I have just visited a maker of storage systems that sells complete racks through regional dealers. It needs 500 tote robots a year. Each one drives freely on a deck, runs on level rails in the aisles, climbs the rack's towers and takes one tote aboard from either side. The dealers' own fitters look after them.

Fixed by the rack and the tote:
- The tote measures 600 x 410 x 300 mm, 566 x 364 at the foot, and holds up to 30 kg. Pockets under its rim, open below, lie 246 to 284 mm from its middle. Its foot stands 72 mm above the running surface. Its shelf place is 645 mm from the aisle's middle, give or take 15.
- Level rails are 26 mm wide with inner edges 620 apart. They have a 56 mm gap at each tower.
- Tower tracks have their mouths 680 apart and their backs 758. Each has an upright rack of module 3, with its pitch line 30 mm from the gap's centre. A smooth land lies 6 mm behind that line, and a flange faces the land at 75 mm. Conductors for 220 V AC lie flush in the backs.

Wanted:
- 3.5 m/s on the level, 0.4 m/s up towers of 8 m, and 200 m between charges.
- At most 900 mm long, 420 high and 80 kg empty.
- 48 V on board and 1,750 W of servo power in all.
- A stop from full speed within 2 s, category 1 of IEC 60204-1, with the load held. The area is fenced.
- Electronics and wheel motors changed on site with hand tools, the frame left together. There is cardboard dust everywhere.
- A works cost of €12,000.

We are a special-machinery shop. There is €25,000 for tooling in all, and two fitters build each robot.

# The design

**What the brief asks in numbers**

Empty robot, tote (3.3 kg) and payload come to 113 kg at the limit, or 1,111 N to lift. I allow 60% of that on one side. Stopping at 2.5 m/s² takes 283 N at the floor.

**1. A low bed between two housings**

The tote's foot is only 72 mm up, so nothing tall fits under it. Most motors and electronics go in a deep housing at one end. Controller, radio and caster go in a thin one at the other. Drives at both ends would share the load better, but they need a second set of motors, and length is limited to 900 mm.

**2. Climb on the wheel axis**

A 205 mm wheel sinks 3.9 mm into the 56 mm gap, and so centres itself on the track. I put the climbing pinion on the same axis. The robot then hangs from one end, and its moment is taken by a counter wheel at the axis and a counter bearing 217.5 mm above. I estimate 500 N on each counter bearing. With the pinions 100 mm higher, the lever would be 117.5 mm and the force about 930 N.

**3. Wheels in, pinions out**

- The guide rollers reach 338 mm from the middle and the rails begin at 310. Each side frame therefore draws in by 35 mm, which leaves 7 mm.
- The pinions move out by 50 mm, to 370, which is 9 mm short of the track's back.
- One stepper with screws of opposite hand moves both sides. Two motors per shift would cost more and need matching.
- The wheels shift while the robot hangs, against an estimated 720 N of drag a side. On 4 mm ball screws that takes 2 x 720 x 4 / (2π x 0.9) = 1.0 Nm. The stepper holds 2 Nm and should give about 1.5 at that speed.
- The pinions use self-locking screws, so they stay out without power.

**4. Three shafts inside each other**

- A sleeve turns in two 45 x 68 x 12 bearings. The hollow axle slides in it on a key, and the 20 mm pinion shaft slides in the axle.
- At the middle, the pinion shafts slide in the square ends of one cross shaft, so both pinions stay in phase.
- With the pinion out and the wheel in, 667 N down and about 500 N across act up to 110 mm beyond the last bush: √(667² + 500²) x 0.11 = 92 Nm on 781 mm³, or 117 MPa. Tempered 42CrMo4 stands some 450 MPa in rotating bending, so it carries this.

**5. Motors within 1,750 W**

| Axis | Needed | Available |
|---|---|---|
| Wheels, 2 x 400 W | 283 N x 0.1025 / 2 = 14.5 Nm each to stop | 9 Nm rated, 20 peak |
| Climb, 750 W | 1,111 N x 0.03 = 33 Nm | 42 Nm rated, 67 peak |
| Transfer, 200 W | 33.3 kg x 9.81 x 0.3 = 98 N | 9 Nm / 0.0344 = 262 N |

- The wheel belt pulls 20 / 0.0382 = 524 N at the peak and is rated at 650.
- A climb motor on each side would need two brakes and electronic phasing, so one motor drives both pinions. It does so through a 10:1 gearhead and a 29:57 spur pair.
- No belt lies between brake and pinions. The 4 Nm brake holds 4 x 19.7 = 79 Nm.
- Speed falls about in step with the bank's voltage. Windings for 4.0 and 0.48 m/s at 48 V would leave 4.0 x 30 / 48 = 2.5 m/s and 0.48 x 30 / 48 = 0.3 m/s at 30 V. The wheel and climb motors are therefore wound to reach 3.5 and 0.4 m/s at 30 V.
- Such a winding takes more current. The climb motor would need 20 A for 42 Nm with the slower one, and needs 20 x 33 / 42 x 0.4 / 0.3 = 21 A to lift with this one. The servo drives are for 30 A.
- A full bank would allow 3.5 x 45 / 30 = 5.25 m/s and so a stop of 2.1 s. The drives cap the speeds at 4.0 m/s on the level and 0.48 m/s up the tower.

**6. Fingers that pull and push**

- A telescopic fork would have to lift the tote and needs height. Instead, a chain on each long side of the tote carries two fingers that rise into the rim's pockets.
- Parked, the fingers hold the tote between them. The straight run gives 508 mm.
- The whole carrier shifts by up to 60 mm. With it 40 out, the next finger to come round pushes the tote on to 645. With it 60 out, a finger fetches totes from 627 to 663.
- The tote slides on polyethylene strips with ramped ends.

**7. Deck and rails need different supports**

On the deck, the thin end stands on a caster. The small wheels hang 2 mm clear there and take over on the rails. They stand 66 mm apart, so one is always on steel across a 56 mm gap.

**8. Frame and covers without expensive tools**

- Cast housings or injection moulds would use up the €25,000. Most of the frame is 8 mm aluminium 6061 plate, laser-cut, then drilled, and milled only where parts seat or butt.
- Dowels place the bearing and gear plates.
- The side beams are 5 mm S355, because they have little height and steel bends a third as much.
- The covers are 3 mm PC-ABS, formed over simple raised tools with 2° of draft.

**9. Energy and stopping**

- Eighteen capacitor cells make 100 F. From 45 to 30 V they give 100 x (45² - 30²) / 2 = 56 kJ. On a 200 m trip, ten starts take 10 x 113 x 4² / 2 = 9 kJ; rolling and electronics come on top.
- Charging stops at 45 V, which leaves 14 kJ of room. Coming down 8 m gives back at most 1,111 x 8 = 8.9 kJ.
- Sprung shoes on the pinion carriages pick up 220 V. The earth shoe is 2 mm longer and touches first.
- On a stop, the drives ramp down under power. Delayed relays then drop the contactor and close the brakes.
- The fence doesn't help a fitter who runs the robot at hand. The stop circuit therefore passes through a socket near the stop button, which a cap closes. In the cap's place he plugs in a three-position hand switch from the dealer's kit. The drives run only while he holds it halfway, and the controller then lets them creep at 0.1 m/s at most.
- The robot's own reset button works only with the hand switch plugged in, so full speed is released only from outside the fence.

**10. Cables**

One harness and an antenna lead run under the bed to the thin end. Loops of flexible cable follow the pickups and the transfer motor. The bank feeds the drives through 10 mm² cores, a 63 A fuse, a lockable switch and the contactor. With drives and motors at an estimated 80%, a start at 30 V draws 283 x 3.5 / (0.8 x 30) = 41 A. The phase cores carry 21 A in 4 mm² to the climb motor and 10 x 3.5 / 2.5 = 14 A in 2.5 mm² to each wheel motor, which is under 6 A per mm².

**Making**

- Frame plates, knees and carrier walls: laser, then mill. Bars, rod blocks and cover blocks: sawn, drilled and tapped in jigs. Forks, yokes and uprights: milled from bar.
- Panels, cradle, tray and the radio's foot plate: aluminium 5052, laser-cut and bent where needed.
- Shafts: turned from tempered 42CrMo4 or ground from C45. Gears and pinions: hobbed and hardened, the pinions' teeth pointed so that they find the rack.
- Wheels: turned, with rubber vulcanised on.
- Bought: motors, drives, bearings, rails, screws, chains, caster, capacitors, sensors. The ball bearings on shafts and wheels are sealed, except the 6903s on the pinion shafts, which must be changed to 6903-2RS, and the rails have wipers, since the covers only keep off coarse dust.

**Assembly**

1. Fit camera, both shift units and a carrier rail to the bulkhead.
2. Build the right side module, then the back plate with the climb unit, then the left module. Dowel, then tighten.
3. Add rail bridge, thrust units, knees and carriages.
4. Add cradle, cross bar, drive panel, bank, side plates and electronics.
5. Hang the tote carrier, then add bed and end frame.
6. Slide in the side frames. Fit wheels, counter wheels and pinions.
7. Close the belly plate and covers.

For service, the drive cover comes off and each unit on the panel behind it is unplugged and drawn straight back. A wheel motor should come out from below, after belly plate, wheel stepper and that side's ball screw. With pinion, counter wheel and wheel off, a key reaches its four screws. The foremost lies 102.5 mm up, beside the wheel arch, so side plate and wheel guard end at 110 mm. That leaves 7.5 mm for half a 4 mm key. The radio is reached with the thin cover off.

**Check against the brief**

- Tote and 30 kg: met for the drives, with 33 of 42 Nm to lift and 98 of 262 N to slide. The tray's bending is still to be worked out. Shelf place 645 ± 15: met on geometry (627 to 663), to be tested.
- Rails: met on sizes. The guide rollers have 2 mm a side between the mouths. Tower: not shown. Counter wheel and counter bearing fill the 75 mm between land and flange (36 + 39), so the bearing must move towards the axis by the track's tolerance, which the buyer has yet to give. Entry into the rack is to be tested.
- Speed: met by calculation, 3.5 m/s with the bank down at 30 V and up to the cap of 4.0 m/s (2,250°/s on a 102.5 mm radius) above that. Climb: met by calculation, 0.4 m/s at 30 V and up to 0.48 m/s above that.
- 8 m towers: met for energy, 1,111 x 8 / 0.8 = 11 of 56 kJ. 200 m between charges: to be tested.
- Length: met, 815 of 900 mm over screw heads. Height: met, 379 of 420 mm over the stop button.
- Mass: my first estimate was 60 kg empty and the pieces add up to about 69. Met, to be weighed.
- 48 V and 1,750 W: met, with no reserve in power.
- Stop: 4.0 / 2.5 = 1.6 s, to be tested. It needs friction of about 0.4 at the drive wheels, which dust may spoil, and more when the thin end leads and weight shifts off them. If they slip, the cap must fall to 3.5 m/s and the ramp to 1.8 m/s², which takes 1.9 s. Load held: met at rest, 79 Nm of brake against 33. How far it sinks as the brake closes is to be measured.
- Service: met for drives, charger and boards. Wheel motors: a key reaches all their screws; the way out from below is still to be tested. The shaft reaches 30 mm and the motors stand 22 mm apart, so each must be tilted out. Radio: met, on a 3 mm foot plate with three screws that face the thin end. Screwed on from behind, it would be shut in by the tote carrier. Capacitor bank, and the contactor, converter and fuses inside the back plate: to be tested. The climb motor is shut in by the back plate, so changing it means opening the frame.
- Dust: to be tested.
- Works cost and tooling: not costed. Quotes are needed before release, and so are the hours of two fitters per robot at 500 a year. Plate frame, formed covers, the single climb motor and the shared shift motors serve them.

Weak spots:
- Drawn in, a side beam clears the bed by 0.1 mm. That is too little: the stroke must drop to 34 mm, which still leaves 6 mm at the rails.
- A carriage yields by an estimated 0.7 mm at its counter bearing. The small wheels then hang up to 1.7 mm low, and 2.4 mm lower for each millimetre of play in the track, which the stopping height must allow for.
- Chains and belts have no guards and rely on the fence, or on the hand switch while a fitter runs the robot. The switch acts through the safety board, but the creep limit is only a setting in the controller. This stays open until the safety board watches the speed itself or guards are added.

design.py (build123d, millimetres) builds the pieces and their assembly, and ends with product, the parts list, where each made piece names the folder of its shop programs. Its other words: bodies: what moves as one, the first standing still; joins: how the copies of a body hold; joints: a tree, each at 0 in the pose drawn; loops: pins that close a linkage; couples: gears, screws, belts and cables; rolls: how it runs on the floor; springs: their two ends; cables: drawn only; order: each copy with the way it comes from, and how far; show: about six seconds of the product at work; along: threaded on before the wire is fixed; yearly: how many are made in a year; spec: the ratings, loads, sizes and flows of such a product; drives: what moves each axis; tools: tool points with their payload. Part 1 of 5:

FILE: design.py
import math
from functools import cache

from build123d import *


SIDES = (-1, 1)
UP, DOWN, FORE, AFT, ACROSS = (0, 0, 1), (0, 0, -1), (1, 0, 0), (-1, 0, 0), (0, 1, 0)
PITCH = {3: 0.5, 4: 0.7, 5: 0.8, 6: 1, 8: 1.25, 10: 1.5}  # metric coarse threads
CLEAR = {3: 3.4, 4: 4.5, 5: 5.5, 6: 6.6, 8: 9}
CLINCH_HOLE = 5.4  # for a self-clinching nut M4
SINK_D, SINK_H = 2.24, 0.62  # head of an ISO 10642 screw, in thread diameters
LEAD_IN = 0.4  # chamfer at the mouth of a seat
TIGHT = 0.01  # a ball bearing's seat is so much under size (M7), and its journal so much over (k5)
DOWEL, DOWEL_L, DOWEL_THREAD = 4, 16, (3, 6)  # DIN 7979 D, with a thread to pull it by
DOWEL_TIGHT, DOWEL_SLIP = DOWEL - TIGHT, DOWEL + 2 * TIGHT  # reamed holes in the outer plate and in the edge behind it

# Tote
TOTE_X, TOTE_Y, TOTE_H, BED_Z = 205, 300, 300, 72
TOTE_FOOT, TOTE_NECK, NECK_Z, TOTE_WALL = (182, 283), (188, 292), 290, 2.5
POCKET_OUT, POCKET_Z, POCKET_PLAY = 284, 256, 0.6  # the last lies between a parked finger and the inner wall of its pocket

# Frame
PLATE, FLOOR, BAY = 8, 14, 226  # plate thickness, underside of the frame, half the gap between the housings
FRONT, BACK = BAY + PLATE, 480  # inner faces of bulkhead and back plate
SIDE_Y, SIDE_TOP, SIDE_CHAMFER_X, SIDE_CHAMFER_Z = 257, 352, 422, 288
HALF, BULKHEAD_Y = SIDE_Y + PLATE, 267
BULKHEAD_TOP, BACK_TOP, END_TOP, END_Y = 366, 285, 280, 284
BACK_SILL, BACK_POST_Y = 172, 234  # above its sill the back plate is open between two posts
ARCH_R, WINDOW_X, WINDOW_TOP = 107, (-39, 33), 334
SIDE_FRONT_Z, SIDE_BACK_Z = (185, 265, 320), (85, 180, 262)  # edge screws
BEARING_Y, BEARING_TOP = 179, 208  # inner plates that carry the wheel sleeves
BEARING_FRONT_Z, BEARING_BACK_Z, BEARING_TAB = (64, 150), (35, 152), 170
BEARING_FRONT_DOWEL_Z, BEARING_BACK_DOWEL_Z = (50, 164), (48, 163)
CROSS_BAR_X, CROSS_BAR_Z, CROSS_BAR_W, CROSS_BAR_H, CROSS_BAR_PITCH = 443, 301, 10, 40, 26
TIE_X, TIE_Z, TIE_W, TIE_H, TIE_PITCH = 348, 344.5, 20, 12, 10
BEAM_Y, BEAM_T, BEAM_TOP, BEAM_SCREW_Z = 218, 16, 62, (33, 54)  # bed beams
BEAM_OUT = BEAM_Y + BEAM_T
KNEE_T, KNEE_D, KNEE_FOOT, KNEE_TOP, KNEE_SCREW_Z = 12, 28, 26, 178, 168  # a rib behind each beam takes the moment of the hanging bed
MEMBER_W, MEMBER_H, MEMBER_PITCH = 25, 12, 14  # cross members
BELLY_T, BELLY_X = 1, -185
BELLY_BEAM_X, BELLY_END_Y = (-160, 30, 190), 110
HARNESS_Y, HARNESS_Z, HARNESS_HOLE, CLIP_HIGH = 207, 34, 19, 13.5
EARTH_Y, EARTH_Z = 240, 166
# Cable clips on cross bar, rail bridge, gear plates, tray, bearing plates and back plate
MAINS_CLIP_Y, LINE_CLIP_Y, BRIDGE_CLIP_Y, GEAR_CLIP_X, TRAY_CLIP = 236, (-187, -15, 187), (-160, -110, 110), 33.5, (46, -25)
BEARING_CLIPS, BACK_CLIP = [(428, 157), (440, 157)], (-246, 215)

# Drive wheels
AXLE_X, WHEEL_D, WHEEL_W, WHEEL_Y = 352, 205, 54, 280
AXLE_Z = WHEEL_D / 2
RIM_D, RIM_WALL, WEB, WEB_HOLE, WEB_CIRCLE, WHEEL_TURN = 178, 5, 6, 20, 108, 15
TYRE_CROWN = 40  # from the inner face: the crown runs on the rail, whose edge must clear the tote
WHEEL_PILOT, WHEEL_BOLTS, WHEEL_STROKE = 36, 52, 35
AXLE_D, AXLE_BORE, AXLE_IN, AXLE_FLANGE, AXLE_STEP = 35, 23, 171, 64, 39
YOKE_Y, YOKE_T, YOKE_R = 260, 13, 32
SLEEVE_D, SLEEVE_BORE, SLEEVE_IN, SLEEVE_OUT, SLEEVE_COLLAR = 45, 39, 136, 222, 50
DRIVE_KEY_Y, DRIVE_KEY_L, DRIVE_KEY_W, DRIVE_KEY_R, DRIVE_KEY_H = 198, 18, 8, 14.6, 10.6
CARTRIDGE_D, CARTRIDGE_IN, CARTRIDGE_PILOT, CARTRIDGE_BOLTS = 90, 139, 74, 82
BELT_PITCH, BELT_TEETH, BELT_W, BELT_Y, BELT_C, PULLEY_TEETH = 5, 71, 25, 204, 85.36, (48, 24)  # it pulls 236 N at the rated torque and 524 at the peak
PULLEY_W, PULLEY_FLANGE, PULLEY_RECESS_D = (27, 28), 1, 22  # wheel's and motor's
TRACTION_X = AXLE_X - BELT_C
TRACTION = dict(side=60, length=168, pilot=40, circle=52, first=0, shaft=14, shoulder=5, reach=30, key=(5, 16), key_at=20)  # its four screws lie clear of the belt
BELT_SLOT = 2  # the motor slides this far to tension the belt

# Ball bearings: bore, outside, width
SLEEVE_BEARING, YOKE_BEARING, CLIMB_BEARING, FORK_BEARING, CHAIN_BEARING = (45, 68, 12), (35, 47, 10), (25, 42, 9), (17, 30, 7), (12, 21, 5)
CIRCLIP = {17: (16.2, 1, 2.3), 25: (23.9, 1.2, 3), 35: (33, 1.5, 3.3), 45: (42.5, 1.75, 4.7)}  # DIN 471 grooves: floor, and the ring's thickness and width
KEY_DEPTH = {4: (2.5, 1.8), 5: (3, 2.3), 6: (3.5, 2.8)}  # DIN 6885: keyway in the shaft and in the hub

# Climb drive
GEAR_MODULE, GEAR_TEETH, GEAR_W, BACKLASH = 2, (57, 29), 18, 0.15
CLIMB_X = AXLE_X + GEAR_MODULE * sum(GEAR_TEETH) / 2
CLIMB = dict(side=80, length=205, pilot=70, circle=90, first=45, shaft=19, reach=44, key=(6, 28), key_at=29)
GEAR_PLATE_Y, GEAR_PLATE_T, GEAR_PLATE_X, GEAR_PLATE_SCREW_Z, GEAR_PLATE_SCREW_X, GEAR_PLATE_DOWEL_Z = 12, 12, 314, 57, 14, 45
MOTOR_HUB_D, MOTOR_HUB_L = 36, 10
GEAR_WEB, GEAR_HUB_D, GEAR_RIM_D = 8, 44, 96  # of the large gear
CROSS_HALF, SQUARE, SQUARE_PLAY, SQUARE_D = 70, 13, 0.1, 16
SQUARE_LAND, SQUARE_PILOT, SQUARE_RELIEF, GEAR_SEAT = 19, 13.5, 17, 28  # the bore is square only at its ends, and relieved between them
PINION_SHAFT_D, PINION_BORE, PINION_STROKE = 20, 17, 50
FORK_Y, FORK_T, FORK_R, FORK_FLOAT = 73, 10, 23, 0.4  # the bearing floats in the fork, which only pushes the shaft along

# The tower's track, as the carriage sees it when fully out. Its mouth lies 2 outside the guide rollers, and nothing inboard of the counter wheel enters it.
# On the cover's side it has a land for the counter wheel, 36 from the axis, and behind that a rack of module 3 and 20 degrees.
# On the tote's side it has a flange, 39 from the axis, for the counter bearing. Its back lies 9 beyond the pinion's face, with the conductor rails flush in it and the back roller beside them.
# The level rails, from 310 to 336 out, have a gap of 56 on the track's axis, through which the carriage climbs: nothing of it is wider than 52 there.
# The wheel settles 4 into this gap, and so centres the pinion on the track; the small wheels, 66 apart, bridge it.
PINION_MODULE, PINION_TEETH, PINION_W = 3, 20, 20
PINION_HUB_D, PINION_HUB_L, PINION_RECESS_D, PINION_RECESS = 22, 3, 23, 2
POINT_ANGLE, POINT_DEEP, POINT_FROM = 60, 8, 27.5  # a V cut along each gap points the teeth
COUNTER_Y, COUNTER_D, COUNTER_W, COUNTER_BEVEL = 290, 72, 9, 2.5
PINION_Y = COUNTER_Y + FORK_BEARING[2] + PINION_HUB_L

# Pinion carriages
BRIDGE_Z, BRIDGE_T, BRIDGE_HALF, BRIDGE_SCREW_X, RAIL_X = 172, 10, 58, (-50, 0, 50), 41
BRIDGE_LAND = 2  # stands between the rails, which the carriages press against it
BLOCKS = {-RAIL_X: 94, RAIL_X: 32}  # a carriage's two blocks stand staggered, and take the counter bearing's moment as a couple
RAIL15 = dict(length=350, wide=15, high=15, waist=11, hole=4.5, head=7.5, sink=5.3, top=28, gap=4.3, block=(61.4, 34, 39.4), pattern=(26, 26), thread=4, deep=5)
RAIL15_HOLES = (-150, -90, -30, 30, 90, 150)
CARRIAGE_Z, CARRIAGE_T = BRIDGE_Z + BRIDGE_T + RAIL15["top"], 10  # at its seats
CARRIAGE_STEP, SHOULDER_W, SEAT_R, ARM_HALF = 2.5, 4.5, 4, 30  # arm and shoulders stand proud of the seats on both faces
UPRIGHT_Y, UPRIGHT_T, UPRIGHT_HALF, UPRIGHT_TOP = 258, 12, 26, 332
UPRIGHT_OUT = UPRIGHT_Y + UPRIGHT_T
HEAD_X, HEAD_Z, HEAD_OUT = (-UPRIGHT_HALF, -6), 306, 288  # the upright's head carries the counter bearing
COUNTER_X, COUNTER_Z, BACK_ROLLER_Y, BACK_ROLLER_Z = -18, 320, 321, 298
POST_X, POST_H, POST_END, POST_PITCH = (2, 14), 16, 6, 8  # carries the back roller, over the earth rail
COUNTER_ROLLER, BACK_ROLLER = (42, 16, 22, 2), (16, 10, 9, 1)  # outside, width, collar, gap
PICKUP_Z, PICKUP_W, PICKUP_H, PICKUP_D, PICKUP_BACK = 254, 48, 66, 26, 28
PICKUP_SCREWS, PICKUP_SINK = (30, 55), 10  # they stand over 8 of creepage from the shoes' guides
GROOVE_Z, GROOVE_W, GROOVE_DEEP = (5, 11, 17), 3, 3
SHOE_X, SHOE_W, SHOE_H, SHOE_FOOT, SHOE_TRAVEL, SHOE_LEAD = 9, 10, 30, 3, 7, 1.5
SHOE_L = {"Line shoe": 27, "Earth shoe": 29}  # earth makes first and breaks last
LEAD_D, LEAD_BORE, LEAD_BUSH = 4, 4.8, 9  # a double-insulated lead slides with its shoe, and bows behind the upright
LEAD_CLIP_Z, LEAD_CLIP_OUT, LEAD_CLIP_ARM, LEAD_CLIP_T, BOND_AT = 294, 40, 10, 1.2, (0, 272)  # where the line lead and the earth lead are made fast
SPRING_D, SPRING_WIRE, SPRING_SEAT, SPRING_FREE = 7, 0.7, 14, 28

# Wheel shift and pinion shift
SCREW_X, WHEEL_SCREW_Z, PINION_SCREW_Z = 265, 43, 190
SCREW_D, JOURNAL = 12, 8
SHIFT_SCREWS = {"wheel": ("ball", 4), "pinion": ("lead", 3)}  # kind and lead
STEPPER_S, STEPPER_L, STEPPER_HOLES, STEPPER_PILOT, STEPPER_SHAFT = 56.4, 76, 47.14, 38.1, 21
BRACKET_SCREW_Z, COUPLING_Y, COUPLING_L = 13, 48, 25
NUT_BLOCK_T, NUT_BLOCK_HALF, NUT_BLOCK_FOOT, NUT_SCREW_X = 12, 24, 20, 18
NUT_D, NUT_L, NUT_FLANGE, NUT_FLANGE_T, NUT_FLATS, NUT_BOLTS = 22, 30, 42, 8, 30, 32  # a ball nut 12 x 4; the polymer nuts have the same sizes
WHEEL_NUT_Y, PINION_NUT_Y = 147, 84
THRUST_S, THRUST_PILOT, THRUST_BOLTS, THRUST_IN = 35, 28, 35, 173.1
SWITCH_GAP, SWITCH_L, FLAG_L, FLAG_FLATS = 1, 60, 12, 7
# Inductive switches in each bearing plate, with the face that each looks at and the way it looks, 1 for outward: wheels in, wheels out, pinions out
SWITCHES = [((AXLE_X - 27, 42), YOKE_Y - WHEEL_STROKE, 1), ((SCREW_X + 29, WHEEL_SCREW_Z), WHEEL_NUT_Y + (NUT_BLOCK_T + FLAG_FLATS) / 2, -1), ((AXLE_X - 18, 160), FORK_Y + FORK_T + PINION_STROKE, -1)]
IN_SWITCH_Y, CENTRE_SWITCH = 52, (0, 148)  # in the bridge: pinions in; in the bulkhead: carrier in the middle

# Side frames
SIDE_BEAM_Z, SIDE_BEAM_T = 18, 5
SIDE_BEAM_TOP = SIDE_BEAM_Z + SIDE_BEAM_T
SIDE_BEAM_IN, SIDE_BEAM_OUT = BEAM_OUT + WHEEL_STROKE + 0.1, 310
ROD_X, ROD_Z, ROD_D, ROD_IN, ROD_OUT = (-70, 133), 52, 12, 35.5, 318
SADDLE_Y, SADDLE_L, SADDLE_W, SADDLE_PITCH = 291, 24, 16, 14
RIB_X, RIB_T, RIB_H, RIB_SCREW_X = (-180, 120), 8, 20, (-170, -130, -88, -52, 30, 110)  # stiffens the beam under the small wheels
ROD_BLOCK_HALF, ROD_BLOCK_W, ROD_BLOCK_SCREW_Y = 45, 20, 20
SMALL_X, SMALL_Z, SMALL_D, SMALL_W, SMALL_HUB, SMALL_Y = (-168, -102), 32, 60, 30, 30, 304
BOGIE_Y, BOGIE_T, BOGIE_H, BOGIE_SCREW_X = 286, 16, 20, (-148, -122)
ROLLER_X, ROLLER_Y, ROLLER_D, ROLLER_W, ROLLER_HUB = (-243, 492), 304, 68, 20, 48
CASTER_X, CASTER_H, CASTER_D, CASTER_W, CASTER_TRAIL, CASTER_RACE, CASTER_STEM = -231, 66, 50, 22, 15, 32, 14
CASTER_Y = -10  # away from the primary chain, which it clears at any swivel with the carrier fully right
PAD_X, PAD_W, PAD_T, PAD_H = (-246, -216), 40, 22, 54  # the end frame stands on its foot
PAD_SCREWS = [(CASTER_Y + y, CASTER_H + z) for y in (-12, 12) for z in (31, 46)]

# Tote carrier
WALL_X, WALL_Z, WALL_Y, CARRIER_STROKE = 205, 64, 270, 60
CHAIN_PITCH, CHAIN_ROLLER, CHAIN_W, CHAIN_PIN, SPROCKET_TEETH, SPROCKET_T = 6.35, 3.3, 7.9, 2.3, (34, 15), 2.8  # ISO 606 04C
CHAIN_X, PRIMARY_X, CHAIN_Z, SHAFT_Z = 196.5, 218.5, 205, 38
FINGER_SPAN, PRIMARY_SPAN = 80, 34.5  # between the sprockets, in pitches; the two fingers of a chain stand as far apart
SPROCKET_Y = FINGER_SPAN * CHAIN_PITCH / 2
CHAIN_R = CHAIN_PITCH / 2 / math.sin(math.pi / SPROCKET_TEETH[0])
PRIMARY_ANGLE = math.degrees(math.asin((CHAIN_Z - SHAFT_Z) / (PRIMARY_SPAN * CHAIN_PITCH)))
SHAFT_Y = SPROCKET_Y - PRIMARY_SPAN * CHAIN_PITCH * math.cos(math.radians(PRIMARY_ANGLE))
SHAFT_D, SHAFT_END, STUB_IN, CROSS_PIN, CROSS_PIN_AT = 12, 225, 194.5, 3, 3.2
END_PLAY, TRAY_SHIM = 0.4, 1  # at each pinned primary sprocket; the shim is chosen to suit the folded tray
IDLER_W, IDLER_HEAD = 8, 2
IDLER_SLACK, TAKE_UP = 1, 9  # the idler slides in to close the finger chain, and out to take up 1.5% of its length
TENSIONER_AT, TENSIONER_L, TENSIONER_W, TENSIONER_T, TENSIONER_SLOT, TENSIONER_SCREWS = 155, 46, 24, 10, 24, (13, 27)
TRACK_W, TRACK_DEEP, FINGER_ROLLER = 8.2, 4.6, (4, 8, 4)
FINGER_W, FINGER_H, FINGER_BLADE, FINGER_BEVEL, FINGER_FRONT = 14, 48, (-4.5, 2.5), 3, -6.5
FINGER_SKIRT, FINGER_TOP, FINGER_GAP, FINGER_BACK, FINGER_NOTCH = 6, 14, 8.4, 8.2, 3.2
FINGER_ROOF, FINGER_NOTCH_TOP = TAKE_UP + 3.3, TAKE_UP + FINGER_NOTCH / 2  # round the idler, chain and pin rise in the finger by the take-up
FINGER_ROOT, FINGER_ROOT_BACK = 16, 6  # the blade stands on a root that bridges the chain
FINGER_BASE = 4 * CHAIN_PITCH  # between its rollers
TRACK_R = math.hypot(CHAIN_R, FINGER_BASE / 2)  # at the ends, which keeps the finger's notch on the pitch circle
POCKET_IN = SPROCKET_Y - FINGER_W / 2 - POCKET_PLAY
CHAIN_GUIDE_Y, CHAIN_GUIDE_T, CHAIN_GUIDE_WINDOW = 215, 10, (199, 17)
CHAIN_GUIDE_RIB, CHAIN_GUIDE_BODY = CHAIN_R - CHAIN_ROLLER / 2 - 0.15, CHAIN_R - FINGER_SKIRT - 0.5  # half heights
RAIL12 = dict(length=268, wide=12, high=8, waist=10, hole=3.5, head=6, sink=4.5, top=13, gap=3, block=(34.7, 27, 21.7), pattern=(15, 20), thread=3, deep=3.5)
RAIL12_HOLES, RAIL12_SCREWS = range(-125, 126, 25), (-125, -100, -25, 25, 100, 125)
CARRIER_BLOCK_Y, CARRIER_STOP_Y = 57.5, 138.5
TRAY_T, TRAY_H, TRAY_WAIST, TRAY_LANE, TRAY_SCREW_Z, TRAY_SCREW_Y = 3, 24, 160, 136, 80, (-240, -80, 80, 240)
STRIP_X, STRIP_W, STRIP_Y, STRIP_SCREW_Y, STRIP_RAMP = 158, 40, 289, (-150, 0, 150), 3
GUIDE_Z, GUIDE_H, GUIDE_T, GUIDE_SCREW_Y = 95, 20, 20, (-230, 0, 230)
TRANSFER_X, TRANSFER_HOLES = 15, [(x, y) for x in (-14, 14) for y in (-42, 14)]
SHIFT_X, SHIFT_MOTOR_Y, SHIFT_PLATE_T, SHIFT_POSTS, SHIFT_NUT_Y, SHIFT_LEAD = 80, -168, 6, 30, -82, 2

# Covers
COVER_T, COVER_DRAFT = 3, 2
COVER_X, COVER_TOP, COVER_BACK, COVER_FOOT, COVER_Y, COVER_R = 305, 372, 506, 76, 273, 14
COVER_CHAMFER_X, COVER_CHAMFER_Z, COVER_LIP_Z, COVER_LIP_X, COVER_PULL = 438, 295, 349, 480, 33
COVER_SCREWS = [(y, z) for y in (-243, 243) for z in (105, 272)]
VENT_Y, VENT_Z, VENT_L, VENT_W = (-180, -100, -20, 60), range(218, 279, 12), 68, 6  # over charger and drives; the air enters under the cover's edge
LIP_SCREW, LIP_TAB, LIP_HOLE, LIP_POST = (340, 355), 7, 7.1, 11.6
RECESS_X, RECESS_Y = (288, 356), 87
THIN_X, THIN_EDGE, THIN_Y, THIN_Z, THIN_CORNER, THIN_R = -287, -234.5, 290, (62, 288), 20, 7
THIN_SCREW_X, THIN_SCREW_Z, THIN_BLOCK_Y, THIN_BLOCK_PITCH = -243, (156, 251), 272, 16
THIN_FACE_SCREWS = [(s * 262, 117) for s in SIDES]
LAMP_Y, LAMP_Z, RANGE_Y, RANGE_Z, RANGE_PITCH = (-24, 0, 24), 238, -15, 180, 50
SHEET = 2
PANEL_X, PANEL_Y, WING_Z, PANEL_SCREW_Y = (214, 304), 287, 235, (-8, 8)
WING_SCREWS = [(242, 336), (296, 336), (244, 304), (278, 294), (280, 246)]
GUARD_X, GUARD_Z, GUARD_T, GUARD_SCREWS = 312, (110, 233), 20, [(256, 218), (256, 178)]  # a key passes below guard and side plate to the foremost traction screw
STOP_X, STOP_WALL, STOP_SCREW_Y, RESET_Y, KEY_Y, ENABLE_Y = 318, 15, 74, 46, -55, 70
BRACKET_X, BRACKET_HALF, BRACKET_FOOT, BRACKET_LIP, BRACKET_SCREW_Y, BRACKET_SCREW_H = -281, 45, 146, 28, 34, 262
ANTENNA_X, ANTENNA_D, ANTENNA_H = -258, 50, 30
SKIRT_Y, SKIRT_Z, SKIRT_T, SKIRT_POST, SKIRT_SCREWS = 190, (14, 59), 3, 40, [(y, 37) for y in (-170, -70, 70, 170)]
EYE_PITCH, EYE_T, EYE_LENS, FLAG_Z, PRESENCE = 25.4, 11, 12, 66, (-100, 258)  # a sensor's lens lies beside its screws
OVERHANG_Y, OVERHANG_Z = 278, 124  # these beams pass 5 outside a seated tote: one that breaks them still has its rim 3 inside the rails

# Electrics
CRADLE_Z, CRADLE_HALF, CRADLE_LIP, CRADLE_SCREW_Y, CRADLE_FRONT_Z = 224, 202, 40, (-170, 0, 170), 250
CELL_D, CELL_H, CELL_PITCH, BANK_X = 60, 85, 62, 333
BANK_SCREWS = [(BANK_X + x, y) for x in (-73, 73) for y in (-194, 194)]
DRIVE_PANEL_HALF, DRIVE_PANEL_FOOT, DRIVE_PANEL_SCREW_Z, DRIVE_Z = 231, 195, 310, 254  # it hangs on the cross bar, with 10 of air between it and the bank
DRIVE_PANEL_POSTS = [(y, 236) for y in (-110, 110)]
PANEL_UNITS = {  # on the drive panel, facing the cover: places across, height, and width, height, depth of the case
    "Charger": ((-146,), DRIVE_Z, (170, 90, 40)),
    "Servo drive": ((-41, -9, 23, 55), DRIVE_Z, (28, 90, 40)),
    "Stepper drive": ((95,), DRIVE_Z, (44, 90, 40)),
    "Busbar": ((31,), 203, (174, 12, 16)),
}
UNIT_FOOT, UNIT_SCREW_PITCH, UNIT_SOCKET = 10, 44, (18, 38, 4)  # under a screw's head; the socket in a unit's underside: from, to, deep
UNITS = {  # on the back plate
    "Contactor": ((-65,), 105, (50, 70, 60)),
    "Charger fuse": ((-106,), 105, (24, 70, 30)),
    "Converter fuse": ((-134,), 105, (24, 70, 30)),
    "Converter": ((-182,), 105, (60, 70, 35)),
    "Mains fuse": ((244,), 230, (24, 70, 30)),
    "Dump resistor": ((100,), 38, (120, 30, 22)),
    "Stop receiver": ((142,), 163, (68, 30, 24)),
}
BANK_FUSE_AT, BANK_FUSE, BANK_H = (410, -171), (30, 30, 20), CELL_H + 11
MAIN_SWITCH_AT, MAIN_SWITCH, SOCKET_AT, SOCKET_HOLE = (-65, 38), (44, 76, 22), (-110, 38), 20  # the switch's body, depth and neck; both are reached under the cover's edge
RADIO_AT, RADIO = (-150, 175), (110, 70, 24)
RADIO_PLATE, RADIO_PLATE_T, RADIO_PLATE_SCREWS = (-206, -92, 122, 230), 3, [(-198, 130), (-100, 130), (-100, 222)]  # its screws lie beside the radio, and face the thin end
CAMERA_X, CAMERA_Z, CAMERA, CAMERA_WINDOW = 186, 46, (56, 40, 12), 70  # on the middle line under the bed; its lens of 90 degrees sees a circle of 92 on the floor
CAMERA_BRACKET_HALF, CAMERA_BRACKET_FOOT, CAMERA_BRACKET_SCREWS = 26, 28, [(y, 36) for y in (-14, 14)]
BOARD_T, BOARD_POST, BOARD_RIM = 1.6, 8, 5
CLINCH_POST = {3: (4.2, BOARD_POST), 4: (7.1, 12)}  # self-clinching standoffs: hole and length
SAFETY_AT, SAFETY, CONTROL_AT, CONTROL = (175, DRIVE_Z), (110, 90), (150, 175), (130, 90)
PLUG_H = 10  # the boards' headers, and where they stand
SAFETY_PLUGS = dict(supply=(-39, -36), contactor=(-25, -36), sto=(-11, -36), drives=(3, -36), camera=(18.5, -36), harness=(35, -36), receiver=(-30, -24), stop=(36, 36), reset=(20, 36), key=(7, 36), enable=(-6, 36))
CONTROL_PLUGS = dict(harness=(-44, -36), left_eye=(-26, -36), right_eye=(46, -36), range=(14, -36), tote_eye=(46, 36), lamps=(26, 36), radio=(30, -36))


# ---- Shared features

def polar(circle, count, first=0):
    return [(circle / 2 * math.cos(a), circle / 2 * math.sin(a)) for a in (math.radians(first + 360 * k / count) for k in range(count))]


def corners(w, h, x=0, y=0):
    return [(x + i * w / 2, y + k * h / 2) for i in SIDES for k in SIDES]


def facing(point, way):
    return Location(Plane(point, z_dir=way))


def above(points, z):
    return [facing((x, y, z), (0, 0, 1)) for x, y in points]


def below(points, z=0):
    return [facing((x, y, z), (0, 0, -1)) for x, y in points]


def in_edge(points, way, thickness):
    return [facing((x, y, thickness / 2), (*way, 0)) for x, y in points]


def shape(points, r=0):
    """A polygon with rounded corners; a third number is that corner's own radius."""
    with BuildSketch() as sketch:
        with BuildLine():
            Polyline(*[p[:2] for p in points], close=True)
        make_face()
        for p in points:
            if radius := p[2] if len(p) > 2 else r:
                fillet(sketch.vertices().sort_by_distance((*p[:2], 0))[0], radius)
    face = sketch.face()
    return face if face.normal_at().Z > 0 else -face


def both_sides(points):
    """The right half of an outline, from the bottom up, and its mirror image."""
    return [*points, *[(-p[0], *p[1:]) for p in reversed(points)]]


def window(x0, x1, y0, y1, r=8):
    return shape([(x0, y0), (x1, y0), (x1, y1), (x0, y1)], r)


def section(profile):
    """The half section (r, z) of a round piece."""
    return Plane.XZ * shape(profile)


def box(x0, x1, y0, y1, z0, z1, mode=Mode.ADD):
    with Locations(((x0 + x1) / 2, (y0 + y1) / 2, (z0 + z1) / 2)):
        Box(abs(x1 - x0), abs(y1 - y0), abs(z1 - z0), mode=mode)


def disc(d, z0, z1, at=(0, 0), mode=Mode.ADD):
    with Locations((*at, (z0 + z1) / 2)):
        Cylinder(d / 2, abs(z1 - z0), mode=mode)


@cache
def cutter(profile):
    with BuildPart() as tool:
        revolve(section([(0, 0), *profile, (0, profile[-1][1])]), Axis.Z)
    return tool.part


def holes(d, depth, places, *profile):
    """Plain holes, or stepped ones along the profile (r, z)."""
    tool = cutter(profile or ((d / 2, 0), (d / 2, -depth)))
    with Locations(*places):
        add(tool, mode=Mode.SUBTRACT)


def seats(d, depth, places, shoulder=0, through=0):
    """Seats with a lead-in; behind a shoulder of the width given, a smaller bore runs through."""
    behind = [(d / 2 - shoulder, -depth), (d / 2 - shoulder, -through)] if shoulder else []
    holes(d, depth, places, (d / 2 + LEAD_IN, 0), (d / 2, -LEAD_IN), (d / 2, -depth), *behind)


def clear(d, depth, places):
    holes(CLEAR[d], depth, places)


def sunk(d, depth, places):
    r, head = CLEAR[d] / 2, SINK_D * d / 2
    holes(d, depth, places, (head, 0), (r, r - head), (r, -depth))


def counterbored(d, sink, depth, places):
    holes(d, depth, places, (d, 0), (d, -sink), (CLEAR[d] / 2, -sink), (CLEAR[d] / 2, -depth))


def tapped(d, depth, places):
    """Blind threads; the core hole runs three pitches deeper."""
    core = (d - PITCH[d]) / 2
    holes(d, depth, places, (d / 2, 0), (d / 2, -depth), (core, -depth), (core, -depth - 3 * PITCH[d]))


def keyseat(width, length, shaft, z):
    """A closed keyway in a shaft, toward +x."""
    with BuildSketch(Plane((shaft / 2 - KEY_DEPTH[width][0], 0, z), (0, 0, 1), (1, 0, 0))) as slot:
        SlotOverall(length, width)
    extrude(slot.sketch, width, mode=Mode.SUBTRACT)


def keyway(width, bore, z0, z1):
    box(0, bore / 2 + KEY_DEPTH[width][1], -width / 2, width / 2, z0, z1, Mode.SUBTRACT)


def groove(d, z):
    """Profile points of a circlip groove on a shaft d; the ring's loaded face lies at z + its thickness."""
    floor, thick, _ = CIRCLIP[d]
    return [(d / 2, z - 0.1), (floor / 2, z - 0.1), (floor / 2, z + thick), (d / 2, z + thick)]


def involute(module, teeth):
    """A spur gear of 20 degrees, with a tooth on +x."""
    pitch, angle = module * teeth / 2, math.radians(20)
    base, tip, root = pitch * math.cos(angle), pitch + module, pitch - 1.25 * module
    inv = lambda a: math.tan(a) - a
    half = lambda r: (math.pi * module - 2 * BACKLASH) / (4 * pitch) + inv(angle) - inv(math.acos(min(base / r, 1)))
    start = max(base, root + 0.2 * module)
    radii = [start + (tip - start) * k / 5 for k in range(6)]
    at = lambda r, a: Vector(r * math.cos(a), r * math.sin(a))
    edges, step = [], 2 * math.pi / teeth
    for a in (k * step for k in range(teeth)):
        rise, fall = [at(r, a - half(r)) for r in radii], [at(r, a + half(r)) for r in reversed(radii)]
        foot = half(max(base, root))
        edges += [Edge.make_line(at(root, a - foot), rise[0]), Edge.make_spline(rise), Edge.make_three_point_arc(rise[-1], at(tip, a), fall[0]), Edge.make_spline(fall),
                  Edge.make_line(fall[-1], at(root, a + foot)), Edge.make_three_point_arc(at(root, a + foot), at(root, a + step / 2), at(root, a + step - foot))]
    return Face(Wire(edges))


def bent(points, t):
    """The section of a bent sheet along its outer faces, listed so that the metal lies on the left; bend radius t."""
    ways = [(Vector(b) - Vector(a)).normalized() for a, b in zip(points, points[1:])]
    lefts = [Vector(-w.Y, w.X) * t for w in ways]
    inner = [Vector(p) + n for p, n in zip(points, [lefts[0], *(a + b for a, b in zip(lefts, lefts[1:])), lefts[-1]])]
    ends = lambda row, r: [(p[0], p[1], r if 0 < k < len(row) - 1 else 0) for k, p in enumerate(row)]
    return shape(ends(points, 2 * t) + ends([(p.X, p.Y) for p in inner], t)[::-1])


def beside_chain(off):
    """(y, z) on the tensioner's line, so far outside the primary chain."""
    a, off = math.radians(PRIMARY_ANGLE), off + CHAIN_PITCH / 2 / math.sin(math.pi / SPROCKET_TEETH[1]) + 3.05
    return SHAFT_Y + TENSIONER_AT * math.cos(a) + off * math.sin(a), SHAFT_Z + TENSIONER_AT * math.sin(a) - off * math.cos(a)


def motor_holes(size):
    return polar(size["circle"], 4, size["first"])


def unit_holes(size):
    w, h, _ = size
    return [(s * (w / 2 - 8), 0) if w > h else (0, s * (h / 2 - 8)) for s in SIDES]


def panel_unit_holes(size):
    return unit_holes(size) if size[0] > size[1] else [(0, s * UNIT_SCREW_PITCH / 2) for s in SIDES]


def board_holes(size, at=(0, 0)):
    return corners(size[0] - 2 * BOARD_RIM, size[1] - 2 * BOARD_RIM, *at)


def eye_holes(y, z):
    return [(y, z + s * EYE_PITCH / 2) for s in SIDES]


# ---- Frame. Cross plates are drawn in (y, z), lengthwise plates in (x, z), flat ones in (x, y).

side_screws = lambda s, heights: [(s * (SIDE_Y + PLATE / 2), z) for z in heights]
bearing_screws = lambda s, heights: [(s * (BEARING_Y + PLATE / 2), z) for z in heights]
bracket_screws = lambda z: [(STEPPER_L / 2 + PLATE / 2, z + s * BRACKET_SCREW_Z) for s in SIDES]
BEAM_SCREWS = [(s * (BEAM_Y + BEAM_T / 2), z) for s in SIDES for z in BEAM_SCREW_Z]
KNEE_SCREWS = [(s * (BEAM_Y + BEAM_T / 2), KNEE_SCREW_Z) for s in SIDES]
RAIL_SCREWS = [(y, CHAIN_Z) for y in RAIL12_SCREWS]
STOP_SCREWS = [(s * CARRIER_STOP_Y, CHAIN_Z) for s in SIDES]
gear_plate_edges = lambda z: [(s * (GEAR_PLATE_Y + GEAR_PLATE_T / 2), AXLE_Z + k * z) for s in SIDES for k in SIDES]
GEAR_PLATE_SCREWS, GEAR_PLATE_DOWELS = gear_plate_edges(GEAR_PLATE_SCREW_Z), gear_plate_edges(GEAR_PLATE_DOWEL_Z)
PANEL_UNIT_SCREWS = [(y + u, z + v) for places, z, size in PANEL_UNITS.values() for y in places for u, v in panel_unit_holes(size)]
DRIVE_PANEL_SCREWS, LINE_CLIPS = ([(y, DRIVE_PANEL_SCREW_Z) for y in places] for places in (CRADLE_SCREW_Y, LINE_CLIP_Y))
UNIT_SCREWS = [(y + u, z + v) for places, z, size in UNITS.values() for y in places for u, v in unit_holes(size)]
RADIO_SCREWS = [(RADIO_AT[0] + u, RADIO_AT[1] + v) for u, v in unit_holes(RADIO)]
TIE_SCREWS = [(TIE_X + s * TIE_PITCH / 2, TIE_Z) for s in SIDES]
EARTH_STUDS = [(s * EARTH_Y, EARTH_Z) for s in SIDES]
THIN_BLOCK_SCREWS = [(s * THIN_BLOCK_Y, z + k * THIN_BLOCK_PITCH / 2) for s in SIDES for z in THIN_SCREW_Z for k in SIDES]


def make_bulkhead():
    notch = SIDE_BEAM_TOP + 4
    with BuildPart() as part:
        extrude(shape(both_sides([(BEAM_OUT, FLOOR), (BEAM_OUT, notch, 4), (BULKHEAD_Y, notch), (BULKHEAD_Y, BULKHEAD_TOP)]), 2), PLATE)
        for s in SIDES:  # lightening windows
            for y0, y1, z0, z1 in ((54, 168, 30, 186), (10, 158, 222, 354), (168, 248, 262, 354), (196, 248, 72, 152), (196, 248, 184, 238)):
                extrude(window(s * y0, s * y1, z0, z1), PLATE, mode=Mode.SUBTRACT)
        for opening in ((-42, 42, 68, 136), (-42, 30, 160, 192)):
            extrude(window(*opening), PLATE, mode=Mode.SUBTRACT)
        sunk(4, PLATE, below(bracket_screws(WHEEL_SCREW_Z) + bracket_screws(PINION_SCREW_Z)))
        clear(6, PLATE, below(BEAM_SCREWS))
        sunk(5, PLATE, below(KNEE_SCREWS))
        holes(3, PLATE, below(RAIL_SCREWS))
        holes(4, PLATE, below(STOP_SCREWS + CAMERA_BRACKET_SCREWS + [(y, CRADLE_FRONT_Z) for y in CRADLE_SCREW_Y]))
        holes(HARNESS_HOLE, PLATE, below([(HARNESS_Y, HARNESS_Z)]))
        holes(8.2, PLATE, below([CENTRE_SWITCH]))
        tapped(4, 9, in_edge([(y, BULKHEAD_TOP) for y in PANEL_SCREW_Y], (0, 1), PLATE))
        tapped(4, 9, in_edge([(s * BELLY_END_Y, FLOOR) for s in SIDES], (0, -1), PLATE))
        for s in SIDES:
            sunk(4, PLATE, below(side_screws(s, SIDE_FRONT_Z)))
            sunk(5, PLATE, below(bearing_screws(s, BEARING_FRONT_Z)))
            seats(DOWEL_TIGHT, PLATE, below(bearing_screws(s, BEARING_FRONT_DOWEL_Z)))
            tapped(3, 7, in_edge(eye_holes(s * BULKHEAD_Y, FLAG_Z), (s, 0), PLATE))
    return part.part


def make_knee():
    back = FRONT + KNEE_D
    with BuildPart() as part:
        extrude(shape([(FRONT, KNEE_FOOT), (back, KNEE_FOOT), (back, AXLE_Z + 10, 30), (FRONT + 15, KNEE_TOP), (FRONT, KNEE_TOP)], 2), KNEE_T)
        clear(6, KNEE_D, in_edge([(back, z) for z in BEAM_SCREW_Z], (1, 0), KNEE_T))
        tapped(5, 10, in_edge([(FRONT, KNEE_SCREW_Z)], (-1, 0), KNEE_T))
        holes(7, KNEE_T, above([(TRACTION_X - TRACTION["circle"] / 2, AXLE_Z)], KNEE_T))  # a key reaches the motor's screw
    return part.part


def make_back_plate():  # it is the dump resistor's heat sink
    with BuildPart() as part:
        post = [(BEAM_OUT - 6, FLOOR), (BEAM_OUT - 6, 58, 8), (HALF, 58), (HALF, BACK_TOP), (BACK_POST_Y, BACK_TOP), (BACK_POST_Y, BACK_SILL + 12, 8), (BACK_POST_Y - 12, BACK_SILL, 8)]
        dip = [(-36, BACK_SILL), (-36, 146, 8), (-170, 146, 8), (-170, BACK_SILL)]  # a hand reaches the fuses
        outline = both_sides(post)
        extrude(shape(outline[:len(post)] + dip + outline[len(post):], 2), PLATE)
        for y0, y1, z0, z1 in ((34, 170, 62, 142), (196, 250, 118, 152), (196, 230, 68, 110), (-230, -196, 68, 152), (-170, -34, 88, 122), (-170, -130, 24, 62)):
            extrude(window(y0, y1, z0, z1), PLATE, mode=Mode.SUBTRACT)
        clear(4, PLATE, above(UNIT_SCREWS + side_screws(-1, SIDE_BACK_Z) + side_screws(1, SIDE_BACK_Z), PLATE))
        clear(5, PLATE, above(EARTH_STUDS + GEAR_PLATE_SCREWS + bearing_screws(-1, BEARING_BACK_Z) + bearing_screws(1, BEARING_BACK_Z), PLATE))
        seats(DOWEL_TIGHT, PLATE, above(GEAR_PLATE_DOWELS + bearing_screws(-1, BEARING_BACK_DOWEL_Z) + bearing_screws(1, BEARING_BACK_DOWEL_Z), PLATE))
        holes(4, PLATE, above(COVER_SCREWS, PLATE))
        holes(5, PLATE, above([BACK_CLIP], PLATE))
        holes(MAIN_SWITCH[2] + 0.3, PLATE, above([MAIN_SWITCH_AT], PLATE))
        holes(SOCKET_HOLE + 0.3, PLATE, above([SOCKET_AT], PLATE))
        tapped(4, 9, in_edge([(s * BELLY_END_Y, FLOOR) for s in SIDES], (0, -1), PLATE))
    return part.part


def make_end_frame():
    arch, seat, half = CASTER_H - 6, CASTER_H + PAD_T, PAD_W / 2 + 5
    notch = [(CASTER_Y - y, *rest) for y, *rest in both_sides([(46, FLOOR), (46, arch, 6), (half, arch, 4), (half, seat, 4)])]
    with BuildPart() as part:
        extrude(shape(both_sides([(BEAM_OUT, FLOOR), (BEAM_OUT, THIN_Z[0] + 4, 8), (END_Y, THIN_Z[0] + 4), (END_Y, END_TOP)]) + notch, 2), PLATE)
        for y0, y1, z0, z1 in ((-90, 78, 124, 192), (98, 202, 72, 194), (-190, -110, 72, 194), (-254, -206, 78, 268), (218, 254, 78, 268), (-196, -112, 216, 268), (48, 202, 220, 268), (-74, 38, 216, 252), (80, 160, 24, 62), (-160, -80, 24, 62), (34, 88, 76, 112), (-100, -54, 76, 112)):
            extrude(window(y0, y1, z0, z1), PLATE, mode=Mode.SUBTRACT)
        clear(6, PLATE, above(BEAM_SCREWS, PLATE))
        holes(3, PLATE, above(RAIL_SCREWS + board_holes(CONTROL, CONTROL_AT) + eye_holes(*PRESENCE) + [p for s in SIDES for p in eye_holes(s * OVERHANG_Y, OVERHANG_Z)], PLATE))
        holes(4, PLATE, above(STOP_SCREWS + SKIRT_SCREWS + THIN_FACE_SCREWS + RADIO_PLATE_SCREWS, PLATE))
        sunk(4, PLATE, above(THIN_BLOCK_SCREWS + [(s * BRACKET_SCREW_Y, BRACKET_SCREW_H) for s in SIDES], PLATE))
        holes(HARNESS_HOLE, PLATE, above([(HARNESS_Y, HARNESS_Z)], PLATE))
        holes(12, PLATE, above([(PRESENCE[0] + EYE_LENS, PRESENCE[1])], PLATE))
        sunk(5, PLATE, above(PAD_SCREWS, PLATE))
    return part.part


def make_side_plate():
    with BuildPart() as part:
        with BuildSketch():
            add(shape([(FRONT, GUARD_Z[0]), (AXLE_X, GUARD_Z[0], 0), (AXLE_X, 60, 0), (BACK, 60), (BACK, SIDE_CHAMFER_Z, 8), (SIDE_CHAMFER_X, SIDE_TOP, 8), (FRONT, SIDE_TOP)], 2))
            with Locations((AXLE_X, AXLE_Z)):  # the wheel is drawn in through this arch
                Circle(ARCH_R, mode=Mode.SUBTRACT)
            with Locations(LIP_SCREW):
                Circle(LIP_TAB)
            add(window(AXLE_X + WINDOW_X[0], AXLE_X + WINDOW_X[1], AXLE_Z, WINDOW_TOP, 4), mode=Mode.SUBTRACT)
            add(window(AXLE_X, AXLE_X + ARCH_R, 0, AXLE_Z, 0), mode=Mode.SUBTRACT)
        extrude(amount=PLATE)
        holes(4, PLATE, above(WING_SCREWS + GUARD_SCREWS, PLATE))
        holes(LIP_HOLE, PLATE, above([LIP_SCREW], PLATE))
        clear(4, PLATE, above(TIE_SCREWS, PLATE))
        clear(5, PLATE, above([(CROSS_BAR_X, CROSS_BAR_Z + s * CROSS_BAR_PITCH / 2) for s in SIDES], PLATE))
        tapped(4, 10, in_edge([(FRONT, z) for z in SIDE_FRONT_Z], (-1, 0), PLATE))
        tapped(4, 10, in_edge([(BACK, z) for z in SIDE_BACK_Z], (1, 0), PLATE))
    return part.part


def make_bearing_plate():
    gap, notch = CLIMB["side"] / 2 + 1.5, SCREW_X + NUT_BLOCK_HALF + 4
    with BuildPart() as part:
        with BuildSketch():
            add(shape([(FRONT, SIDE_BEAM_TOP + 2), (notch, SIDE_BEAM_TOP + 2, 5), (notch, FLOOR), (BACK, FLOOR), (BACK, AXLE_Z - gap), (CLIMB_X - gap, AXLE_Z - gap, 5), (CLIMB_X - gap, AXLE_Z + gap, 5),
                       (BACK, AXLE_Z + gap), (BACK, BEARING_TAB), (416, BEARING_TAB, 6), (416, 188), (300, 188, 6), (300, BEARING_TOP), (FRONT, BEARING_TOP)], 2))
            with Locations((TRACTION_X, AXLE_Z)):
                SlotCenterToCenter(BELT_SLOT, TRACTION["pilot"] + 0.2, mode=Mode.SUBTRACT)
                with Locations(*motor_holes(TRACTION)):
                    SlotCenterToCenter(BELT_SLOT, CLEAR[5], mode=Mode.SUBTRACT)
            add(window(372, 456, 24, 51), mode=Mode.SUBTRACT)
        extrude(amount=PLATE)
        seats(CARTRIDGE_PILOT, PLATE, above([(AXLE_X, AXLE_Z)], PLATE) + below([(AXLE_X, AXLE_Z)]))
        clear(4, PLATE, above([(AXLE_X + x, AXLE_Z + z) for x, z in polar(CARTRIDGE_BOLTS, 6, 30)], PLATE))
        clear(5, PLATE, above([(AXLE_X + x, BRIDGE_Z + BRIDGE_T / 2) for x in BRIDGE_SCREW_X], PLATE))
        holes(8.2, PLATE, above([at for at, _, _ in SWITCHES], PLATE))
        holes(5, PLATE, above(BEARING_CLIPS, PLATE))
        for z in (WHEEL_SCREW_Z, PINION_SCREW_Z):
            seats(THRUST_PILOT, PLATE, above([(SCREW_X, z)], PLATE) + below([(SCREW_X, z)]))
            holes(3, PLATE, above([(SCREW_X + u, z + v) for u, v in polar(THRUST_BOLTS, 4, 45)], PLATE))
        tapped(5, 10, in_edge([(FRONT, z) for z in BEARING_FRONT_Z], (-1, 0), PLATE))
        tapped(5, 10, in_edge([(BACK, z) for z in BEARING_BACK_Z], (1, 0), PLATE))
        seats(DOWEL_SLIP, 10, in_edge([(FRONT, z) for z in BEARING_FRONT_DOWEL_Z], (-1, 0), PLATE) + in_edge([(BACK, z) for z in BEARING_BACK_DOWEL_Z], (1, 0), PLATE))
    return part.part


def make_gear_plate():  # about the climb axis; turned over for the other side
    half, end, (_, seat, deep) = BRIDGE_Z - AXLE_Z, BACK - AXLE_X, CLIMB_BEARING
    with BuildPart() as part:
        extrude(window(GEAR_PLATE_X - AXLE_X, end, -half, half, 4), GEAR_PLATE_T)
        seats(seat - TIGHT, deep, above([(0, 0)], GEAR_PLATE_T), 2.5 - TIGHT / 2, GEAR_PLATE_T)
        holes(CLIMB["pilot"], GEAR_PLATE_T, above([(CLIMB_X - AXLE_X, 0)], GEAR_PLATE_T))
        holes(6, GEAR_PLATE_T, above([(CLIMB_X - AXLE_X + x, z) for x, z in motor_holes(CLIMB)], GEAR_PLATE_T))
        holes(5, GEAR_PLATE_T, above([(GEAR_CLIP_X, 0)], GEAR_PLATE_T))
        seats(DOWEL_SLIP, 10, in_edge([(end, s * GEAR_PLATE_DOWEL_Z) for s in SIDES], (1, 0), GEAR_PLATE_T))
        tapped(5, 10, in_edge([(end, s * GEAR_PLATE_SCREW_Z) for s in SIDES], (1, 0), GEAR_PLATE_T))
        for s in SIDES:
            extrude(window(-29, 43, s * 28, s * 53), GEAR_PLATE_T, mode=Mode.SUBTRACT)
            extrude(window(54, 106, s * 44, s * 60, 6), GEAR_PLATE_T, mode=Mode.SUBTRACT)
            tapped(5, 9, in_edge([(k * GEAR_PLATE_SCREW_X, s * half) for k in SIDES], (0, s), GEAR_PLATE_T))
    return part.part


BRIDGE_SCREWS = corners(2 * GEAR_PLATE_SCREW_X, 2 * GEAR_PLATE_Y + GEAR_PLATE_T)
RAIL15_SCREWS = [(s * RAIL_X, y) for s in SIDES for y in RAIL15_HOLES]
BRIDGE_TOP, LAND_HALF = BRIDGE_T + BRIDGE_LAND, RAIL_X - RAIL15["wide"] / 2


def rail_seats():
    return [window(s * LAND_HALF, s * (BRIDGE_HALF + 5), -BEARING_Y - 5, BEARING_Y + 5, 0) for s in SIDES]

def make_rail_bridge():  # the ends of its slots stop the forks
    with BuildPart() as part:
        extrude(window(-BRIDGE_HALF, BRIDGE_HALF, -BEARING_Y, BEARING_Y, 2), BRIDGE_TOP)
        for seat in rail_seats():
            extrude(Plane.XY.offset(BRIDGE_T) * seat, BRIDGE_LAND, mode=Mode.SUBTRACT)
        for s in SIDES:
            extrude(window(-FORK_R - 5, FORK_R + 5, s * (FORK_Y - 0.1), s * (FORK_Y + FORK_T + PINION_STROKE + 0.1), 4.5), BRIDGE_TOP, mode=Mode.SUBTRACT)
            for y0, y1 in ((26, 42), (141, 162)):
                extrude(window(-FORK_R - 5, FORK_R + 5, s * y0, s * y1, 6), BRIDGE_TOP, mode=Mode.SUBTRACT)
            tapped(5, 10, in_edge([(x, s * BEARING_Y) for x in BRIDGE_SCREW_X], (0, s), BRIDGE_T))
        holes(4, BRIDGE_T, above(RAIL15_SCREWS, BRIDGE_T))
        clear(5, BRIDGE_TOP, above(BRIDGE_SCREWS, BRIDGE_TOP))
        holes(8.2, BRIDGE_TOP, above([(0, s * IN_SWITCH_Y) for s in SIDES], BRIDGE_TOP))
        tapped(5, 8, in_edge([(BRIDGE_HALF, y) for y in BRIDGE_CLIP_Y], (1, 0), BRIDGE_T))
    return part.part


def make_cross_bar():
    with BuildPart() as part:
        Box(CROSS_BAR_W, 2 * SIDE_Y, CROSS_BAR_H)
        for s in SIDES:
            tapped(5, 10, [facing((0, s * SIDE_Y, k * CROSS_BAR_PITCH / 2), (0, s, 0)) for k in SIDES])
            holes(24, CROSS_BAR_W, [facing((CROSS_BAR_W / 2, s * y, 0), FORE) for y in (34, 68, 102, 136, 210)])
        clear(4, CROSS_BAR_W, [facing((CROSS_BAR_W / 2, y, z - CROSS_BAR_Z), FORE) for y, z in DRIVE_PANEL_SCREWS])
        holes(5, CROSS_BAR_W, [facing((CROSS_BAR_W / 2, y, z - CROSS_BAR_Z), FORE) for y, z in LINE_CLIPS + [(s * MAINS_CLIP_Y, CROSS_BAR_Z) for s in SIDES]])
    return part.part


def make_tie_bar():  # two screws in each end take a blow on the stop button
    with BuildPart() as part:
        Box(TIE_W, 2 * SIDE_Y, TIE_H)
        tapped(4, 10, [facing((k * TIE_PITCH / 2, s * SIDE_Y, 0), (0, s, 0)) for s in SIDES for k in SIDES])
        holes(4, TIE_H, above([(0, s * STOP_SCREW_Y) for s in SIDES], TIE_H / 2))
        holes(12, TIE_H, above([(0, s * y) for s in SIDES for y in range(100, 240, 18)], TIE_H / 2))
    return part.part


MEMBER_SCREWS = [(x + s * MEMBER_PITCH / 2, FLOOR + MEMBER_H / 2) for x in ROD_X for s in SIDES]


def make_bed_beam():  # countersunk on both faces, to serve left and right
    rods = [(x, ROD_Z) for x in ROD_X]
    with BuildPart() as part:
        extrude(window(-BAY, BAY, FLOOR, BEAM_TOP, 0), BEAM_T)
        for x0, x1 in ((-202, -88), (-52, 40), (60, 100), (151, 200)):
            extrude(window(x0, x1, 28, 52), BEAM_T, mode=Mode.SUBTRACT)
        seats(ROD_D + 2, BEAM_T, above(rods, BEAM_T) + below(rods))
        sunk(4, BEAM_T, above(MEMBER_SCREWS, BEAM_T) + below(MEMBER_SCREWS))
        holes(5, BEAM_T, above([(SHIFT_X + s * SHIFT_POSTS, SHAFT_Z) for s in SIDES], BEAM_T))
        tapped(4, 8, in_edge([(x, FLOOR) for x in BELLY_BEAM_X], (0, -1), BEAM_T))
        for s in SIDES:
            tapped(6, 16, in_edge([(s * BAY, z) for z in BEAM_SCREW_Z], (s, 0), BEAM_T))
    return part.part


def make_cross_member():
    with BuildPart() as part:
        box(-MEMBER_W / 2, MEMBER_W / 2, -BEAM_Y, BEAM_Y, 0, MEMBER_H)
        sunk(5, MEMBER_H, below([(0, s * ROD_BLOCK_SCREW_Y) for s in SIDES]))
        holes(16, MEMBER_H, below([(0, s * y) for s in SIDES for y in range(58, 200, 22)]))
        for s in SIDES:
            tapped(4, 11, in_edge([(k * MEMBER_PITCH / 2, s * BEAM_Y) for k in SIDES], (0, s), MEMBER_H))
    return part.part


def make_rod_block():
    foot = FLOOR + MEMBER_H - ROD_Z
    with BuildPart() as part:
        box(-ROD_BLOCK_W / 2, ROD_BLOCK_W / 2, -ROD_BLOCK_HALF, ROD_BLOCK_HALF, foot, foot + 35)
        seats(ROD_D + 2, 2 * ROD_BLOCK_HALF, [facing((0, s * ROD_BLOCK_HALF, 0), (0, s, 0)) for s in SIDES])
        tapped(5, 10, below([(0, s * ROD_BLOCK_SCREW_Y) for s in SIDES], foot))
    return part.part


BELLY_SCREWS = [(x, s * (BEAM_Y + BEAM_T / 2)) for x in BELLY_BEAM_X for s in SIDES] + [(x + PLATE / 2, s * BELLY_END_Y) for x in (BAY, BACK) for s in SIDES]


def make_belly_plate():
    with BuildPart() as part:
        extrude(window(BELLY_X, BACK + PLATE + 2, -BEAM_OUT, BEAM_OUT, 10), BELLY_T)
        clear(4, BELLY_T, above(BELLY_SCREWS, BELLY_T))
        holes(CAMERA_WINDOW, BELLY_T, above([(CAMERA_X, 0)], BELLY_T))
    return part.part


def make_caster_pad():  # an angle: the caster's stem screws into its foot, and its leg lies on the end frame
    with BuildPart() as part:
        box(*PAD_X, -PAD_W / 2, PAD_W / 2, 0, PAD_T)
        box(PAD_X[0], -FRONT, -PAD_W / 2, PAD_W / 2, PAD_T, PAD_H)
        tapped(10, CASTER_STEM + 1, below([(CASTER_X, 0)]))
        holes(5, -FRONT - PAD_X[0], [facing((PAD_X[0], y - CASTER_Y, z - CASTER_H), AFT) for y, z in PAD_SCREWS])
    return part.part


# ---- Traction. Round pieces on the wheel axis are drawn along z: wheel and tyre from the wheel's inner face, axle, sleeve and cartridge from the robot's middle.

def wheel_profile():
    r, bore = RIM_D / 2, WHEEL_PILOT / 2
    return [(bore + 0.5, 0), (r - 0.5, 0), (r, 0.5), (r, WHEEL_W - 0.5), (r - 0.5, WHEEL_W), (r - RIM_WALL + 1, WHEEL_W), (r - RIM_WALL, WHEEL_W - 1), (r - RIM_WALL, WEB + 4), (r - RIM_WALL - 4, WEB), (bore, WEB), (bore, 0.5)]


def make_wheel():
    with BuildPart() as part:
        revolve(section(wheel_profile()), Axis.Z)
        holes(WEB_HOLE, WEB, above(polar(WEB_CIRCLE, 3), WEB))
        sunk(5, WEB, above(polar(WHEEL_BOLTS, 6, 30), WEB))
    return part.part


def make_tyre():  # millable urethane rubber, vulcanised onto the rim
    r, inner = WHEEL_D / 2, RIM_D / 2
    with BuildPart() as part:
        revolve(section([(inner, 0.5), (r - 0.8, 0.5, 4), (r, TYRE_CROWN), (r - 0.5, WHEEL_W - 0.5, 4), (inner, WHEEL_W - 0.5)]), Axis.Z)
    return part.part


def axle_profile():
    r, seat, flange = AXLE_D / 2 - 0.02, YOKE_Y + YOKE_BEARING[2], WHEEL_Y - 6
    clip, journal = groove(AXLE_D, YOKE_Y - CIRCLIP[AXLE_D][1]), AXLE_D / 2 + TIGHT / 2
    return [(AXLE_BORE / 2 + 0.5, AXLE_IN), (r - 1, AXLE_IN), (r, AXLE_IN + 1), (r, clip[0][1]), *clip[1:3], (journal, YOKE_Y), (journal, seat), (AXLE_STEP / 2, seat), (AXLE_STEP / 2, flange), (AXLE_FLANGE / 2, flange), (AXLE_FLANGE / 2, WHEEL_Y),
            (WHEEL_PILOT / 2 - 0.02, WHEEL_Y), (WHEEL_PILOT / 2 - 0.02, WHEEL_Y + 4.5), (WHEEL_PILOT / 2 - 0.5, WHEEL_Y + 5), (AXLE_BORE / 2 + 0.5, WHEEL_Y + 5), (AXLE_BORE / 2, WHEEL_Y + 4.5), (AXLE_BORE / 2, AXLE_IN + 0.5)]


AXLE_KEYWAY_END = DRIVE_KEY_Y + DRIVE_KEY_L / 2 + WHEEL_STROKE + 2


def make_axle():
    with BuildPart() as part:
        revolve(section(axle_profile()), Axis.Z)
        with BuildSketch(Plane((DRIVE_KEY_R - 0.1, 0, AXLE_IN), (0, 0, 1), (1, 0, 0))):  # the drive key slides here
            SlotOverall(2 * (AXLE_KEYWAY_END - AXLE_IN), DRIVE_KEY_W + 0.06)
        extrude(amount=4, mode=Mode.SUBTRACT)
        holes(5, 6, above(polar(WHEEL_BOLTS, 6, 30), WHEEL_Y))
    return part.part


PULLEY_END = BELT_Y + PULLEY_W[0] / 2
MOTOR_PULLEY_IN, MOTOR_PULLEY_SEAT = BELT_Y - PULLEY_W[1] / 2, BEARING_Y + TRACTION["reach"] + 0.5  # the end screw's washer lies just beyond the shaft


def sleeve_profile():
    r, bore, clip = SLEEVE_D / 2, SLEEVE_BORE / 2, groove(SLEEVE_D, PULLEY_END + 0.1)
    return [(bore + 0.5, SLEEVE_IN), (SLEEVE_COLLAR / 2, SLEEVE_IN), (SLEEVE_COLLAR / 2, CARTRIDGE_IN), (r + TIGHT / 2, CARTRIDGE_IN), (r + TIGHT / 2, BEARING_Y + PLATE), (r, BEARING_Y + PLATE), *clip,
            (r, SLEEVE_OUT - 0.3), (r - 0.3, SLEEVE_OUT), (bore + 0.5, SLEEVE_OUT), (bore, SLEEVE_OUT - 0.5), (bore, SLEEVE_IN + 0.5)]
